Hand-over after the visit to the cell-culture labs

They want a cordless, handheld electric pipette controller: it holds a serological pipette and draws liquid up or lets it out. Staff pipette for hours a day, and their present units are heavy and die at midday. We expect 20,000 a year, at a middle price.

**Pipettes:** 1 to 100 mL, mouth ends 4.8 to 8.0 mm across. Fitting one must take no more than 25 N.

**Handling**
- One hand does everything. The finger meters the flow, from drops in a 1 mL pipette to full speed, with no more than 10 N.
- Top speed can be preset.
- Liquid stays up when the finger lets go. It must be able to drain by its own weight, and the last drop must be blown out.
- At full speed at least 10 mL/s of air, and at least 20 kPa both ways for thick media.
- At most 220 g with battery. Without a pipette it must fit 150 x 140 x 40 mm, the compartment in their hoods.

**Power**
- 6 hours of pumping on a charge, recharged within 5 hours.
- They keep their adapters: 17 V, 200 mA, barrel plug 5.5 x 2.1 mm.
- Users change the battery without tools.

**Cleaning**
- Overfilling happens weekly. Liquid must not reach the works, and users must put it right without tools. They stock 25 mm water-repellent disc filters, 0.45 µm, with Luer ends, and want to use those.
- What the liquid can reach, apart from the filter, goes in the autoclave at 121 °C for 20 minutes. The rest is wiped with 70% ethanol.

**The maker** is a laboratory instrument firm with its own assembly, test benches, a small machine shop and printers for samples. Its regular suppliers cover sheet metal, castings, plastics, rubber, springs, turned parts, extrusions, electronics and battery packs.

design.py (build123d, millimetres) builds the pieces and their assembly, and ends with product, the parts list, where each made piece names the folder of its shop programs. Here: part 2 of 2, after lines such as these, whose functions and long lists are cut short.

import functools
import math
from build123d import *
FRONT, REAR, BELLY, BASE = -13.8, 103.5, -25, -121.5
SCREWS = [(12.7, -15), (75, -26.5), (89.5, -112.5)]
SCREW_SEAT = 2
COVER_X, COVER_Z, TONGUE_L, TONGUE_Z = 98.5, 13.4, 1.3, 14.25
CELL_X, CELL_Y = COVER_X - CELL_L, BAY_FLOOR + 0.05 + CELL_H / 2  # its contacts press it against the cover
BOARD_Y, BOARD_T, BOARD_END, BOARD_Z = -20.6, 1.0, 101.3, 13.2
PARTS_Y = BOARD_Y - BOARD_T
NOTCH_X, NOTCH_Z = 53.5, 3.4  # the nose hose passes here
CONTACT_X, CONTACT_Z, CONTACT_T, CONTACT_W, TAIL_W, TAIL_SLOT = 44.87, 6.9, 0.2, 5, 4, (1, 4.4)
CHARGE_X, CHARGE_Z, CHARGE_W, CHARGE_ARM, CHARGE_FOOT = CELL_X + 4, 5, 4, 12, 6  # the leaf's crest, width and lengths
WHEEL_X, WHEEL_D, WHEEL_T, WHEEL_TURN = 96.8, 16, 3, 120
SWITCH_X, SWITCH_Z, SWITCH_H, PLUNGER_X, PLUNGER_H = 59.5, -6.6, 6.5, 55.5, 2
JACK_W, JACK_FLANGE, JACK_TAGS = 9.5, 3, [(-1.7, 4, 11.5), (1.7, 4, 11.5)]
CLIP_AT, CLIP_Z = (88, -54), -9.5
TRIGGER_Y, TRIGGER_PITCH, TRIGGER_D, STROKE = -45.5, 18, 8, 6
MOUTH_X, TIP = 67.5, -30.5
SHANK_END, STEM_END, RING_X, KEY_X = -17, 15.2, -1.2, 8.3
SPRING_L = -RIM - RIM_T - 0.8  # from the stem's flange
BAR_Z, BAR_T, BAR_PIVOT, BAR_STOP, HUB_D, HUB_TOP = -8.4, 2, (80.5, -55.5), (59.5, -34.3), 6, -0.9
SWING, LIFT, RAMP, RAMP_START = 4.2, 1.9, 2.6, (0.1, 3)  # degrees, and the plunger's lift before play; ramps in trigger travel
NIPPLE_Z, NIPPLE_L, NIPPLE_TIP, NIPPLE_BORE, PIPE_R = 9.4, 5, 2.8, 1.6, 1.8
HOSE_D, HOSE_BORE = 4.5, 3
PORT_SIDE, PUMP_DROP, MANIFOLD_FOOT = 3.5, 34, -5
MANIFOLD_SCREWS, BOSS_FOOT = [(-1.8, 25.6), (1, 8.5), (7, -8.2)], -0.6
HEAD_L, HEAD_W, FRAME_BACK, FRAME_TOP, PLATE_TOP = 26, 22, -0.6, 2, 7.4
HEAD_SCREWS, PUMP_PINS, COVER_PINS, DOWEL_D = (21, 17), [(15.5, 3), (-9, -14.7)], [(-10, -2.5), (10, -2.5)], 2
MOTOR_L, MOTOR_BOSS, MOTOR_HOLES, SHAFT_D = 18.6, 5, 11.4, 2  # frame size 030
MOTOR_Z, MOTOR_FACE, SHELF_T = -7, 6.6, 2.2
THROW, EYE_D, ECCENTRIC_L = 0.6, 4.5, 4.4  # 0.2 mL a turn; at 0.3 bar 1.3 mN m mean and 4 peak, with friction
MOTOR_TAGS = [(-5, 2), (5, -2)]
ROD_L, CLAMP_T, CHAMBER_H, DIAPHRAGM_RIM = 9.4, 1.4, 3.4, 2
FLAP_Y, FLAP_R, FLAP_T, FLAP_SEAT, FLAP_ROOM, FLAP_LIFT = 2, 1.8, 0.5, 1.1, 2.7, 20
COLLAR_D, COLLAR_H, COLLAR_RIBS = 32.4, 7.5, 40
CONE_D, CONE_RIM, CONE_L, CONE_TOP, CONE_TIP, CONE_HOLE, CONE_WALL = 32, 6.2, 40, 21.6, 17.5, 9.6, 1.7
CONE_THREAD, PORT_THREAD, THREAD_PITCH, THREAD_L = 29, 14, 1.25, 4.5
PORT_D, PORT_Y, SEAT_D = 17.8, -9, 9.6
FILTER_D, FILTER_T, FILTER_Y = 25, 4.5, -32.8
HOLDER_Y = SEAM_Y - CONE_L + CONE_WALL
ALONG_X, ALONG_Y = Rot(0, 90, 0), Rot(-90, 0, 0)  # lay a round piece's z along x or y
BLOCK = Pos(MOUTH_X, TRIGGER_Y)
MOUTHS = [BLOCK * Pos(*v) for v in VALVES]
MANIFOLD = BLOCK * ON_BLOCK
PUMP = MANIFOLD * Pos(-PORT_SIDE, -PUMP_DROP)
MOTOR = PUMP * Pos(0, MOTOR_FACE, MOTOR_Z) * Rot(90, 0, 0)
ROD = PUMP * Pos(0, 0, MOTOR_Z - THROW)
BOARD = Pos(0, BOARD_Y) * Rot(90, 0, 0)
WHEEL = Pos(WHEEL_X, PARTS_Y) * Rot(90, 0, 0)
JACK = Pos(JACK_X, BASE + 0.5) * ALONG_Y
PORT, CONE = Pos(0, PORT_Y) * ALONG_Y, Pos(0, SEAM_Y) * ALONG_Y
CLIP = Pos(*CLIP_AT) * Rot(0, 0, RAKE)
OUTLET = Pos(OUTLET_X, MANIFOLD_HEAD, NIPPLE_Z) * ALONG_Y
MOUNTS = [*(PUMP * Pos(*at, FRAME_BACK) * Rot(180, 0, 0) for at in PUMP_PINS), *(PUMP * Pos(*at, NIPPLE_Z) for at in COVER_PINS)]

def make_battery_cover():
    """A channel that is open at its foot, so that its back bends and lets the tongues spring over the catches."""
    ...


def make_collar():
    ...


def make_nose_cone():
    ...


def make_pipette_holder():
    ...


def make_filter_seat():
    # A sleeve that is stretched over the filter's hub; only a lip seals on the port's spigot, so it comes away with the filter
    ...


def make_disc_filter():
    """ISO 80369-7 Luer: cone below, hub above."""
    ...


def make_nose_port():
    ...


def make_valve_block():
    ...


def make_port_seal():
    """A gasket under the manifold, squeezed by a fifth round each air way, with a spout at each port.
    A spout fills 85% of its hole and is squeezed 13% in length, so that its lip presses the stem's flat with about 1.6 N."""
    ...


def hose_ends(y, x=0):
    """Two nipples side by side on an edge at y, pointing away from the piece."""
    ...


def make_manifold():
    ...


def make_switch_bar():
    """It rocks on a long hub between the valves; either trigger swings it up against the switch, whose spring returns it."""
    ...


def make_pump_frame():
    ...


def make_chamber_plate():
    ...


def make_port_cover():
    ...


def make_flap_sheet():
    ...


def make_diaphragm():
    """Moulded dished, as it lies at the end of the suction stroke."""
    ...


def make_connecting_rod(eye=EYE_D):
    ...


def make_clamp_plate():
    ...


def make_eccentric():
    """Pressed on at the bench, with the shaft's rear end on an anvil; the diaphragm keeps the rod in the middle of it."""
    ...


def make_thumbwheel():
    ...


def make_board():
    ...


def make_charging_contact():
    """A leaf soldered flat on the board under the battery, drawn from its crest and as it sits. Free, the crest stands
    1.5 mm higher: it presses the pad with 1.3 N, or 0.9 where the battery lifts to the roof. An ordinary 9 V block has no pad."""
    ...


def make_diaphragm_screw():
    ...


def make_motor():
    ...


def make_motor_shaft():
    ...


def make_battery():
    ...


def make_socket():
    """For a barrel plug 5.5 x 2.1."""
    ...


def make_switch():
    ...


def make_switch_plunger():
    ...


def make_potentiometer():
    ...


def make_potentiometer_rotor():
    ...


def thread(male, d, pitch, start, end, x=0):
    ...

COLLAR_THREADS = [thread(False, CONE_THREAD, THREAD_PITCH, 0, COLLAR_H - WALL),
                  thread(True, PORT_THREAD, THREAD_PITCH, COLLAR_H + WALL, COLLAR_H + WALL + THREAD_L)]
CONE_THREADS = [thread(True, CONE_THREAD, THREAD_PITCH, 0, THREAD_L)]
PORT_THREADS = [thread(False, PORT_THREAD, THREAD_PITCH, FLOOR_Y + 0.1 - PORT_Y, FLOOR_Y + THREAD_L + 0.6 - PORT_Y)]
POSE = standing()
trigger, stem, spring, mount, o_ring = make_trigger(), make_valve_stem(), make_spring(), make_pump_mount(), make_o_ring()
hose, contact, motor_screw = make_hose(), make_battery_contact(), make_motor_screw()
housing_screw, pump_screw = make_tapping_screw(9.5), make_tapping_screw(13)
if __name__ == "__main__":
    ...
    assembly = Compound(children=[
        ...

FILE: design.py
        *[POSE * Pos(*at, -SCREW_SEAT) * Rot(180, 0, 0) * housing_screw for at in SCREWS],  # Housing screw
        POSE * make_battery_cover(),  # Battery cover-1
        POSE * Pos(CELL_X, CELL_Y) * ALONG_X * make_battery(),  # Battery-1
        POSE * BOARD * make_board(),  # Board-1
        *[POSE * Plane((CONTACT_X, BOARD_Y, z), (0, 1, 0), (1, 0, 0)).location * contact for z in (CONTACT_Z, -CONTACT_Z)],  # Battery contact
        POSE * Pos(CHARGE_X, BOARD_Y, CHARGE_Z) * make_charging_contact(),  # Charging contact-1
        POSE * BOARD * Pos(SWITCH_X, SWITCH_Z, BOARD_T) * make_switch(),  # Microswitch-1
        POSE * BOARD * Pos(PLUNGER_X, SWITCH_Z, BOARD_T + SWITCH_H) * make_switch_plunger(),  # Microswitch plunger-1
        POSE * WHEEL * make_potentiometer(),  # Potentiometer-1
        POSE * WHEEL * make_potentiometer_rotor(),  # Potentiometer rotor-1
        POSE * WHEEL * make_thumbwheel(),  # Thumbwheel-1
        POSE * JACK * make_socket(),  # Charging socket-1
        POSE * make_switch_bar(),  # Switch bar-1
        *[POSE * m * ALONG_X * trigger for m in MOUTHS],  # Trigger
        *[POSE * m * stem for m in MOUTHS],  # Valve stem
        *[POSE * m * Pos(RING_X, 0) * ALONG_X * o_ring for m in MOUTHS],  # Vent O-ring
        *[POSE * m * Pos(-SPRING_L, 0) * ALONG_X * spring for m in MOUTHS],  # Trigger spring
        POSE * BLOCK * make_valve_block(),  # Valve block-1
        POSE * MANIFOLD * make_port_seal(),  # Port seal-1
        POSE * MANIFOLD * make_manifold(),  # Manifold-1
        *[POSE * MANIFOLD * Pos(*at, NIPPLE_Z) * housing_screw for at in MANIFOLD_SCREWS],  # Manifold screw
        *[POSE * PUMP * end * Pos(0, 0, 0.25) * hose for end in hose_ends(HEAD_W / 2)],  # Pump hose
        POSE * PUMP * make_pump_frame(),  # Pump frame-1
        POSE * PUMP * Pos(0, 0, FRAME_TOP + 0.4) * make_diaphragm(),  # Diaphragm-1
        POSE * PUMP * make_chamber_plate(),  # Chamber plate-1
        POSE * PUMP * Pos(0, 0, PLATE_TOP - FLAP_T) * make_flap_sheet(),  # Flap sheet-1
        POSE * PUMP * make_port_cover(),  # Port cover-1
        *[POSE * PUMP * Pos(0, 0, NIPPLE_Z) * at * pump_screw for at in GridLocations(*HEAD_SCREWS, 2, 2)],  # Pump screw
        *[POSE * at * mount for at in MOUNTS],  # Pump mount
        POSE * ROD * make_connecting_rod(),  # Connecting rod-1
        POSE * ROD * Pos(0, 0, ROD_L + 0.4) * make_clamp_plate(),  # Clamp plate-1
        POSE * ROD * Pos(0, 0, ROD_L + 0.4 + CLAMP_T) * make_diaphragm_screw(),  # Diaphragm screw-1
        POSE * MOTOR * make_motor(),  # Motor-1
        POSE * MOTOR * make_motor_shaft(),  # Motor shaft-1
        *[POSE * MOTOR * Pos(x * MOTOR_HOLES / 2, 0, SHELF_T - 0.07) * motor_screw for x in (-1, 1)],  # Motor screw
        POSE * MOTOR * Pos(0, -THROW, MOTOR_FACE - ECCENTRIC_L / 2) * make_eccentric(),  # Eccentric-1
        POSE * PORT * make_nose_port(),  # Nose port-1
        POSE * CONE * make_collar(),  # Collar-1
        POSE * CONE * make_nose_cone(),  # Nose cone-1
        POSE * Pos(0, HOLDER_Y) * ALONG_Y * make_pipette_holder(),  # Pipette holder-1
        POSE * Pos(0, FILTER_Y) * ALONG_Y * make_disc_filter(),  # Disc filter-1
        POSE * Pos(0, FILTER_Y + FILTER_T) * ALONG_Y * make_filter_seat(),  # Filter seat-1
    ])

    def spot(place, *point):
        """A point given in the axes of place, as it lies in the room."""
        return list((POSE * place * Pos(*point or (0, 0, 0))).position)

    def way(place, *vector):
        return [b - a for a, b in zip(spot(place), spot(place, *vector))]

    def made(name, material, finish, **more):
        return {name: {"folder": name.lower().replace(" ", "_"), "material": material, "finish": finish, **more}}

    def copies(name, count):
        return [f"{name}-{k + 1}" for k in range(count)]

    def put(names, direction, travel):
        return {"put": [names] if isinstance(names, str) else names, "from": direction, "travel": travel}

    def soldered(copy, place, tags, out):
        return {"on": copy, "by": "solder", "at": spot(place, *(Vector(tags[0]) + tags[1]) / 2), "out": way(place, *out),
                "pins": {str(k + 1): spot(place, *tag) for k, tag in enumerate(tags)}}

    def press(act, joint, k, curve):
        return {"act": act, "joint": joint, "from": 0, "to": curve[-1][0], "grip": f"Trigger-{k}", "at": spot(MOUTHS[k - 1], TIP, 0, 0),
                "hold": "Left housing-1", "curve": curve, "source": "worked",
                "by": [f"Trigger spring-{k}", [f"Valve stem-{k}", "Port seal-1"], [f"Vent O-ring-{k}", "Valve block-1"]]}

    SIDE = Location()
    rearward, upward, leftward = (way(SIDE, *v) for v in ((1, 0, 0), (0, 1, 0), (0, 0, 1)))
    forward, downward, rightward = ([-c for c in v] for v in (rearward, upward, leftward))
    up_grip, down_grip = way(PUMP, 0, 1, 0), way(PUMP, 0, -1, 0)
    BLUE, PALE, DARK, ACETAL = "#0a1ee6 translucent plastic", "#c9cde0 plastic", "black plastic", "acetal (POM)"
    MOTOR_UNIT = {"bought": "DC motor 030 with rare-earth magnets, 7.4 V 0.1 A, 0.7 mN m at 6000 rpm, 4.2 mN m at stall", "finish": "zinc steel"}
    SWITCH_UNIT = {"bought": "microswitch 12 V 2 A, sprung plunger 2 mm 0.8 N, closes at 0.6 mm", "finish": DARK}
    POT_UNIT = {"bought": "thumbwheel potentiometer 50k, 240 degrees between stops", "finish": DARK}
    UNSCREWS = {"type": "screw", "at": spot(CONE), "axis": downward, "pitch": THREAD_PITCH, "comes_out": True}

    product = {
        "name": "Cordless pipette controller",
        "yearly": 20000,
        "pieces": {
            **made("Right housing", "PA6", BLUE), **made("Left housing", "PA6", BLUE), **made("Battery cover", "PA6", BLUE, flexible=True),
            **made("Collar", ACETAL, PALE, threads=COLLAR_THREADS), **made("Nose cone", ACETAL, PALE, threads=CONE_THREADS),
            **made("Nose port", ACETAL, PALE, threads=PORT_THREADS),
            **made("Pipette holder", "silicone", "grey rubber"), **made("Filter seat", "silicone", "grey rubber"),
            **made("Trigger", ACETAL, PALE), **made("Valve stem", ACETAL, "white plastic"),
            **made("Trigger spring", "stainless steel 304", "stainless steel"),
            **made("Valve block", "PBT-GF30", "light grey plastic"), **made("Manifold", "PBT-GF30", "light grey plastic"),
            **made("Port seal", "rubber NBR", "black rubber"), **made("Switch bar", ACETAL, "white plastic"),
            **made("Pump hose", "silicone", "white rubber", tube=HOSE_D), **made("Pump mount", "silicone", "grey rubber"),
            **made("Pump frame", "PBT-GF30", DARK), **made("Chamber plate", "PBT-GF30", DARK), **made("Port cover", "PBT-GF30", DARK),
            **made("Diaphragm", "silicone", "red rubber"), **made("Flap sheet", "silicone", "red rubber"),
            **made("Connecting rod", ACETAL, "white plastic"), **made("Clamp plate", ACETAL, "white plastic"),
            **made("Eccentric", "brass C360", "brass"), **made("Thumbwheel", ACETAL, "dark grey plastic"),
            **made("Board", "FR4", "green plastic"), **made("Battery contact", "stainless spring steel 301", "nickel", flexible=True),
            **made("Charging contact", "stainless spring steel 301", "nickel", flexible=True),
            "Housing screw": {"bought": "TAPPING 2.2x9.5"},
            "Manifold screw": {"bought": "TAPPING 2.2x9.5"},
            "Pump screw": {"bought": "TAPPING 2.2x13"},
            "Motor screw": {"bought": "ISO7045 M1.6x4"},  # with a locking patch
            "Diaphragm screw": {"bought": "countersunk screw for plastics 2 x 6", "material": "stainless steel 304", "finish": "stainless steel",
                                "threads": [thread(True, 2, -0.8, -0.9, -6)]},
            "Vent O-ring": {"bought": "ORING 4x1", "material": "rubber NBR"},  # 50 Shore A and greased, like the port seal
            "Disc filter": {"bought": "hydrophobic PTFE disc filter 25 mm, 0.45 um, Luer", "material": "PP medical", "finish": "white plastic", "grams": 2.5},
            "Battery": {"bought": "lithium polymer battery 7.4 V 700 mAh in a 9 V block case, with its own protection, thermistor cut-out and a charging pad underneath", "finish": "#3f9be8 plastic", "grams": 32},
            "Charging socket": {"bought": "DC socket 5.5 x 2.1, 17 V", "finish": DARK, "grams": 2},
            "Motor": {**MOTOR_UNIT, "grams": 11, "threads": [thread(False, 1.6, 0.35, 0, -2.5, x * MOTOR_HOLES / 2) for x in (-1, 1)]},
            "Motor shaft": MOTOR_UNIT,
            "Microswitch": SWITCH_UNIT, "Microswitch plunger": SWITCH_UNIT,
            "Potentiometer": POT_UNIT, "Potentiometer rotor": POT_UNIT,
        },
        "bodies": {
            "frame": ["Right housing-1"],
            "fill trigger": ["Trigger-1", "Valve stem-1", "Vent O-ring-1"],
            "dispense trigger": ["Trigger-2", "Valve stem-2", "Vent O-ring-2"],
            "bar": ["Switch bar-1"],
            "plunger": ["Microswitch plunger-1"],
            "wheel": ["Potentiometer rotor-1", "Thumbwheel-1"],
            "crank": ["Motor shaft-1", "Eccentric-1"],
            "rod": ["Connecting rod-1", "Clamp plate-1", "Diaphragm screw-1"],
            "collar": ["Collar-1"],
            "cone": ["Nose cone-1", "Pipette holder-1", "Disc filter-1", "Filter seat-1"],
            "cover": ["Battery cover-1"],
        },
        "joins": [
            # This fit only locates: finger and spring both press trigger and stem together
            *[[f"Valve stem-{k}", f"Trigger-{k}", "press"] for k in (1, 2)],
            *[[part, "Board-1", "solder"] for part in ("Microswitch-1", "Potentiometer-1", *copies("Battery contact", 2), "Charging contact-1")],
            ["Motor shaft-1", "Eccentric-1", "press"],
            ["Potentiometer rotor-1", "Thumbwheel-1", "press"],  # driven by the spindle's flat and captive in its window
            # Silicone that is stretched over barbs and Luer ends, or squeezed at its ribs, and comes off by hand
            *[[part, end, "press"] for part in copies("Pump hose", 2) for end in ("Manifold-1", "Port cover-1")],
            *[[part, on, "press"] for part, on in zip(copies("Pump mount", 4), ["Pump frame-1"] * 2 + ["Port cover-1"] * 2)],
            ["Pipette holder-1", "Nose cone-1", "press"],
            ["Disc filter-1", "Pipette holder-1", "press"],
            ["Disc filter-1", "Filter seat-1", "press"],
        ],
        "joints": [
            *[{"name": name, "type": "slide", "on": "frame", "moves": f"{name} trigger", "at": spot(m), "axis": rearward, "range": [0, STROKE]}
              for name, m in zip(("fill", "dispense"), MOUTHS)],
            {"name": "bar", "type": "hinge", "on": "frame", "moves": "bar", "at": spot(SIDE, *BAR_PIVOT, BAR_Z), "axis": rightward, "range": [0, SWING]},
            {"name": "switch", "type": "slide", "on": "frame", "moves": "plunger", "at": spot(BOARD, PLUNGER_X, SWITCH_Z, SWITCH_H),
             "axis": upward, "range": [0, PLUNGER_H]},
            {"name": "speed", "type": "hinge", "on": "frame", "moves": "wheel", "at": spot(WHEEL), "axis": upward,
             "range": [-WHEEL_TURN, WHEEL_TURN], "holds_by": ["Potentiometer-1", "Potentiometer rotor-1"]},
            {"name": "motor", "type": "hinge", "on": "frame", "moves": "crank", "at": spot(MOTOR), "axis": up_grip},
            {"name": "rod", "type": "hinge", "on": "crank", "moves": "rod", "at": spot(ROD), "axis": up_grip},
            # Collar and cone leave their threads after 3.5 turns; the rest of each range is a straight pull
            {"name": "collar", "on": "frame", "moves": "collar", "range": [0, 4320], **UNSCREWS},
            {"name": "cone", "on": "collar", "moves": "cone", "range": [0, 1440], **UNSCREWS},
            {"name": "cover", "type": "slide", "on": "frame", "moves": "cover", "at": spot(SIDE, COVER_X, CELL_Y, 0), "axis": upward,
             "range": [0, 20], "comes_out": True, "holds_by": ["Battery cover-1", "Left housing-1"]},
        ],
        "stops": [stop for k, name in ((1, "fill"), (2, "dispense")) for stop in (
            {"joint": name, "at": 0, "between": [f"Trigger-{k}", "Right housing-1"]},
            {"joint": name, "at": STROKE, "between": [f"Valve stem-{k}", "Valve block-1"]})],
        # No slot guides the rod's head: the diaphragm keeps it centred
        "loops": [{"type": "slot", "between": ["frame", "rod"], "at": spot(ROD, 0, 0, ROD_L), "axis": up_grip, "along": leftward}],
        "followers": [{"joint": "bar", "between": ["Switch bar-1", "Trigger-1", "Trigger-2"], "toward": -1},
                      {"joint": "switch", "between": ["Microswitch plunger-1", "Switch bar-1"], "toward": -1}],
        "bends": [["Diaphragm-1", "Connecting rod-1"], ["Diaphragm-1", "Clamp plate-1"],
                  *[[part, "Battery-1"] for part in (*copies("Battery contact", 2), "Charging contact-1")]],
        "limbs": [{"name": name, "of": "Flap sheet-1", "at": spot(PUMP, x, FLAP_Y - FLAP_R, PLATE_TOP - FLAP_T / 2), "axis": way(PUMP, x / PORT_SIDE, 0, 0),
                   "box": [[x - FLAP_R - 0.02, FLAP_Y - FLAP_R, -0.1], [x + FLAP_R + 0.02, FLAP_Y + FLAP_R + 0.02, FLAP_T + 0.1]], "range": [0, FLAP_LIFT]}
                  for name, x in (("inlet flap", -PORT_SIDE), ("outlet flap", PORT_SIDE))],
        "springs": [{"copy": f"Trigger spring-{k + 1}", "from": [f"{name} trigger", spot(MOUTHS[k], -SPRING_L, 0, 0)], "to": ["frame", spot(MOUTHS[k])]}
                    for k, name in enumerate(("fill", "dispense"))],
        "order": [
            put("Right housing-1", leftward, 30),
            {"group": "rod", "steps": [put("Connecting rod-1", leftward, 20), put("Diaphragm-1", leftward, 10),
                                       put("Clamp plate-1", leftward, 10), put("Diaphragm screw-1", leftward, 10)]},
            {"group": "motor", "steps": [put(["Motor-1", "Motor shaft-1"], up_grip, 20), put("Eccentric-1", down_grip, 20)]},
            {"group": "pump", "steps": [
                put("Pump frame-1", leftward, 20), put("@rod", leftward, 20), put("Chamber plate-1", leftward, 10),
                put("Flap sheet-1", leftward, 10), put("Port cover-1", leftward, 10), put(copies("Pump screw", 4), leftward, 20),
                put("@motor", up_grip, 20), put(copies("Motor screw", 2), down_grip, 20),
                put(copies("Pump mount", 4)[:2], rightward, 10), put(copies("Pump mount", 4)[2:], leftward, 10),
                put(copies("Pump hose", 2), up_grip, 20), put("Manifold-1", up_grip, 15)]},
            *[{"group": f"stem {k}", "steps": [put(f"Valve stem-{k}", forward, 10), put(f"Vent O-ring-{k}", rearward, 25),
                                               put(f"Trigger spring-{k}", rearward, 35)]} for k in (1, 2)],
            {"group": "valves", "steps": [put("Valve block-1", leftward, 20), put("@stem 1", forward, 25), put("@stem 2", forward, 25),
                                          put(copies("Trigger", 2), forward, 15)]},
            {"group": "board", "steps": [
                put("Board-1", upward, 10), put(["Microswitch-1", "Microswitch plunger-1"], downward, 10),
                put(["Potentiometer-1", "Potentiometer rotor-1"], downward, 10), put(copies("Battery contact", 2), upward, 10),
                put("Charging contact-1", upward, 10),
                put("Thumbwheel-1", downward, 10)]},
            put("Switch bar-1", leftward, 30), put("@board", leftward, 30), put("Charging socket-1", leftward, 20),
            put("@valves", leftward, 30), put("Port seal-1", leftward, 15), put("@pump", leftward, 30),
            put(copies("Manifold screw", 3), leftward, 20), put("Nose port-1", leftward, 20),
            put("Left housing-1", leftward, 30), put(copies("Housing screw", 3), rightward, 30),
            put("Battery-1", rearward, 60), put("Battery cover-1", upward, 25), put("Collar-1", downward, 15),
            {"group": "nose", "steps": [put("Nose cone-1", downward, 10), put("Pipette holder-1", upward, 50),
                                        put("Disc filter-1", upward, 20), put("Filter seat-1", upward, 15)]},
            put("@nose", downward, 30),
        ],
        "show": [{"move": {"speed": 90}, "seconds": 0.8}, {"move": {"fill": STROKE}, "seconds": 0.5},
                 {"move": {"motor": 1440}, "seconds": 1.4, "steady": True}, {"move": {"fill": 0}, "seconds": 0.4},
                 {"move": {"dispense": STROKE}, "seconds": 0.8}, {"move": {"motor": 2880}, "seconds": 1.4, "steady": True},
                 {"move": {"dispense": 0, "speed": 0}, "seconds": 0.7}],
        "stands": False,  # held in the hand; it is laid on its side or hung up
        "harnesses": [
            {"name": "Leads", "after": "Charging socket-1",
             "ends": {"board": {"board": "Board-1", "ref": "J1"},
                      "motor": {**soldered("Motor-1", MOTOR, [(x + 0.75, y, -MOTOR_L - 1.7) for x, y in MOTOR_TAGS], (1, 0, 0)), "after": "Eccentric-1"},
                      "socket": soldered("Charging socket-1", JACK, [(x, y + 0.8, z - 1) for x, y, z in JACK_TAGS], (0, 1, 0))},
             "holds": {"fork": {"by": "Right housing-1", "at": spot(CLIP, 0, 0, CLIP_Z), "along": down_grip}},
             "runs": [["board", 28, "fork"], ["fork", 23, "motor"],
                      ["fork", 66, spot(PUMP, 11.5, 20, -9.3), spot(PUMP, 10.6, 0, -9.3), "socket"]],
             "wires": [["VSW", "board.1", "motor.1", "AWG28 red", 0.15], ["MOTOR", "board.2", "motor.2", "AWG28 blue", 0.15],
                       ["PLUG", "board.3", "socket.1", "AWG28 yellow", 0.18], ["GND", "board.4", "socket.2", "AWG28 black", 0.18]]},
            {"name": "Nose hose", "after": "Nose port-1",
             "ends": {"valves": {"on": "Manifold-1", "by": "fitting", "at": spot(MANIFOLD * OUTLET, 0, 0, NIPPLE_L), "out": up_grip},
                      "nose": {"on": "Nose port-1", "by": "fitting", "at": spot(PORT, PORT_D / 2 + NIPPLE_L, 0, 0), "out": rearward}},
             "runs": [["valves", 75, spot(SIDE, 66, -28, 8), spot(SIDE, NOTCH_X - 6, PARTS_Y, 0), "nose"]],
             "cables": [{"kind": "white silicone hose 4x2.5", "d": 4, "from": "valves", "to": "nose"}]},
        ],
        "spec": {
            "volts": 7.4, "watts": 0.76, "run_hours": 6.5, "grams": 195,
            "mates": [["Pipette holder-1", "nose"], ["Disc filter-1", "luer male"], ["Disc filter-1", "luer female"]],
            "wetted": ["Nose cone-1", "Pipette holder-1", "Disc filter-1", "Filter seat-1"],
            # Only cone, holder and seat are autoclaved; the filter is replaced and the rest is wiped
            "meets": ["water", "ethanol", "autoclave"], "range_c": [5, 40], "bar": 0.3,
            "work": [{"drive": name, "by": "finger", "out": "switch", "travel": LIFT, "newtons": 0.8} for name in ("fill", "dispense")],
            # At rest each valve vents the pump past its stem; the drain by gravity goes that way too
            "flows": [
                {"of": "air", "bar": 0.3, "in": spot(CONE, 0, 0, 3 - CONE_L), "out": spot(PORT, PORT_D / 2 + NIPPLE_L - 0.5, 0, 0), "bore": 1},
                *[{"of": "air", "bar": 0.3, "in": spot(MANIFOLD * OUTLET, 0, 0, NIPPLE_L - 0.5), "out": spot(PUMP, 0, 0, FRAME_TOP + CHAMBER_H - 0.8),
                   "open": {name: STROKE, flap: FLAP_LIFT}, "shut": {name: 0, flap: FLAP_LIFT}}
                  for name, flap in (("fill", "inlet flap"), ("dispense", "outlet flap"))]],
            "acts": [
                {"act": "fit pipette", "mate": "serological pipette", "from": 0, "to": 12, "hold": "Left housing-1", "grip": "Pipette holder-1",
                 "at": spot(CONE, 0, 0, -CONE_L), "by": ["Pipette holder-1"], "curve": [[0, 0], [1.5, 1], [6, 5], [12, 21]], "source": "worked"},
                {"act": "set speed", "joint": "speed", "from": -WHEEL_TURN, "to": WHEEL_TURN, "grip": "Thumbwheel-1", "hold": "Left housing-1",
                 "at": spot(WHEEL, WHEEL_D / 2, 0, 1.8), "by": [["Potentiometer-1", "Potentiometer rotor-1"], "grease"],
                 "curve": [[-WHEEL_TURN, 8], [WHEEL_TURN, 8]], "source": "usual for such a potentiometer"},
                press("fill the pipette", "fill", 1, [[0, 3.9], [0.3, 5.1], [2.5, 7], [2.8, 6.5], [STROKE, 8]]),
                press("drain by gravity", "dispense", 2, [[0, 3.9], [2.9, 5.6]]),
                press("blow out", "dispense", 2, [[0, 3.9], [2.9, 5.6], [3.3, 6.9], [5.5, 8.7], [STROKE, 8.2]]),
                {"act": "pull pipette", "mate": "serological pipette", "from": 12, "to": 0, "hold": "Left housing-1", "grip": "Pipette holder-1",
                 "at": spot(CONE, 0, 0, -CONE_L), "by": ["Pipette holder-1"], "curve": [[12, 16], [6, 4], [1.5, 1], [0, 0]], "source": "worked"},
                {"act": "unscrew nose by its collar", "joint": "collar", "from": 0, "to": 1440, "grip": "Collar-1", "hold": "Left housing-1",
                 "at": spot(CONE, 0, COLLAR_D / 2, COLLAR_H / 2), "by": [["Filter seat-1", "Nose port-1"], ["Collar-1", "Nose port-1"]],
                 "curve": [[0, 250], [20, 70], [150, 10], [1440, 5]], "source": "usual for a cap closed by hand"},
                {"act": "unscrew cone", "joint": "cone", "from": 0, "to": 1440, "grip": "Nose cone-1", "hold": "Collar-1",
                 "at": spot(CONE, 0, CONE_D / 2, -2), "by": [["Filter seat-1", "Nose port-1"], ["Nose cone-1", "Collar-1"]],
                 "curve": [[0, 250], [20, 70], [150, 10], [1440, 5]], "source": "usual for a cap closed by hand"},
                {"act": "slide battery cover off", "joint": "cover", "from": 0, "to": 20, "grip": "Battery cover-1", "hold": "Left housing-1",
                 "at": spot(SIDE, REAR, CELL_Y, 0), "by": [["Battery cover-1", "Left housing-1"], ["Battery cover-1", "Right housing-1"]],
                 "curve": [[0, 3], [1, 16], [4, 8], [5.5, 3], [13, 3], [17, 0], [20, 0]], "source": "worked"},
                {"act": "plug in charger", "mate": "barrel plug 5.5 x 2.1", "from": 0, "to": 9, "hold": "Left housing-1", "grip": "Charging socket-1",
                 "at": spot(JACK), "by": ["the bought socket's contact spring"], "curve": [[0, 0], [3, 2], [5, 9], [9, 6]], "source": "usual for such a socket"}],
        },
    }
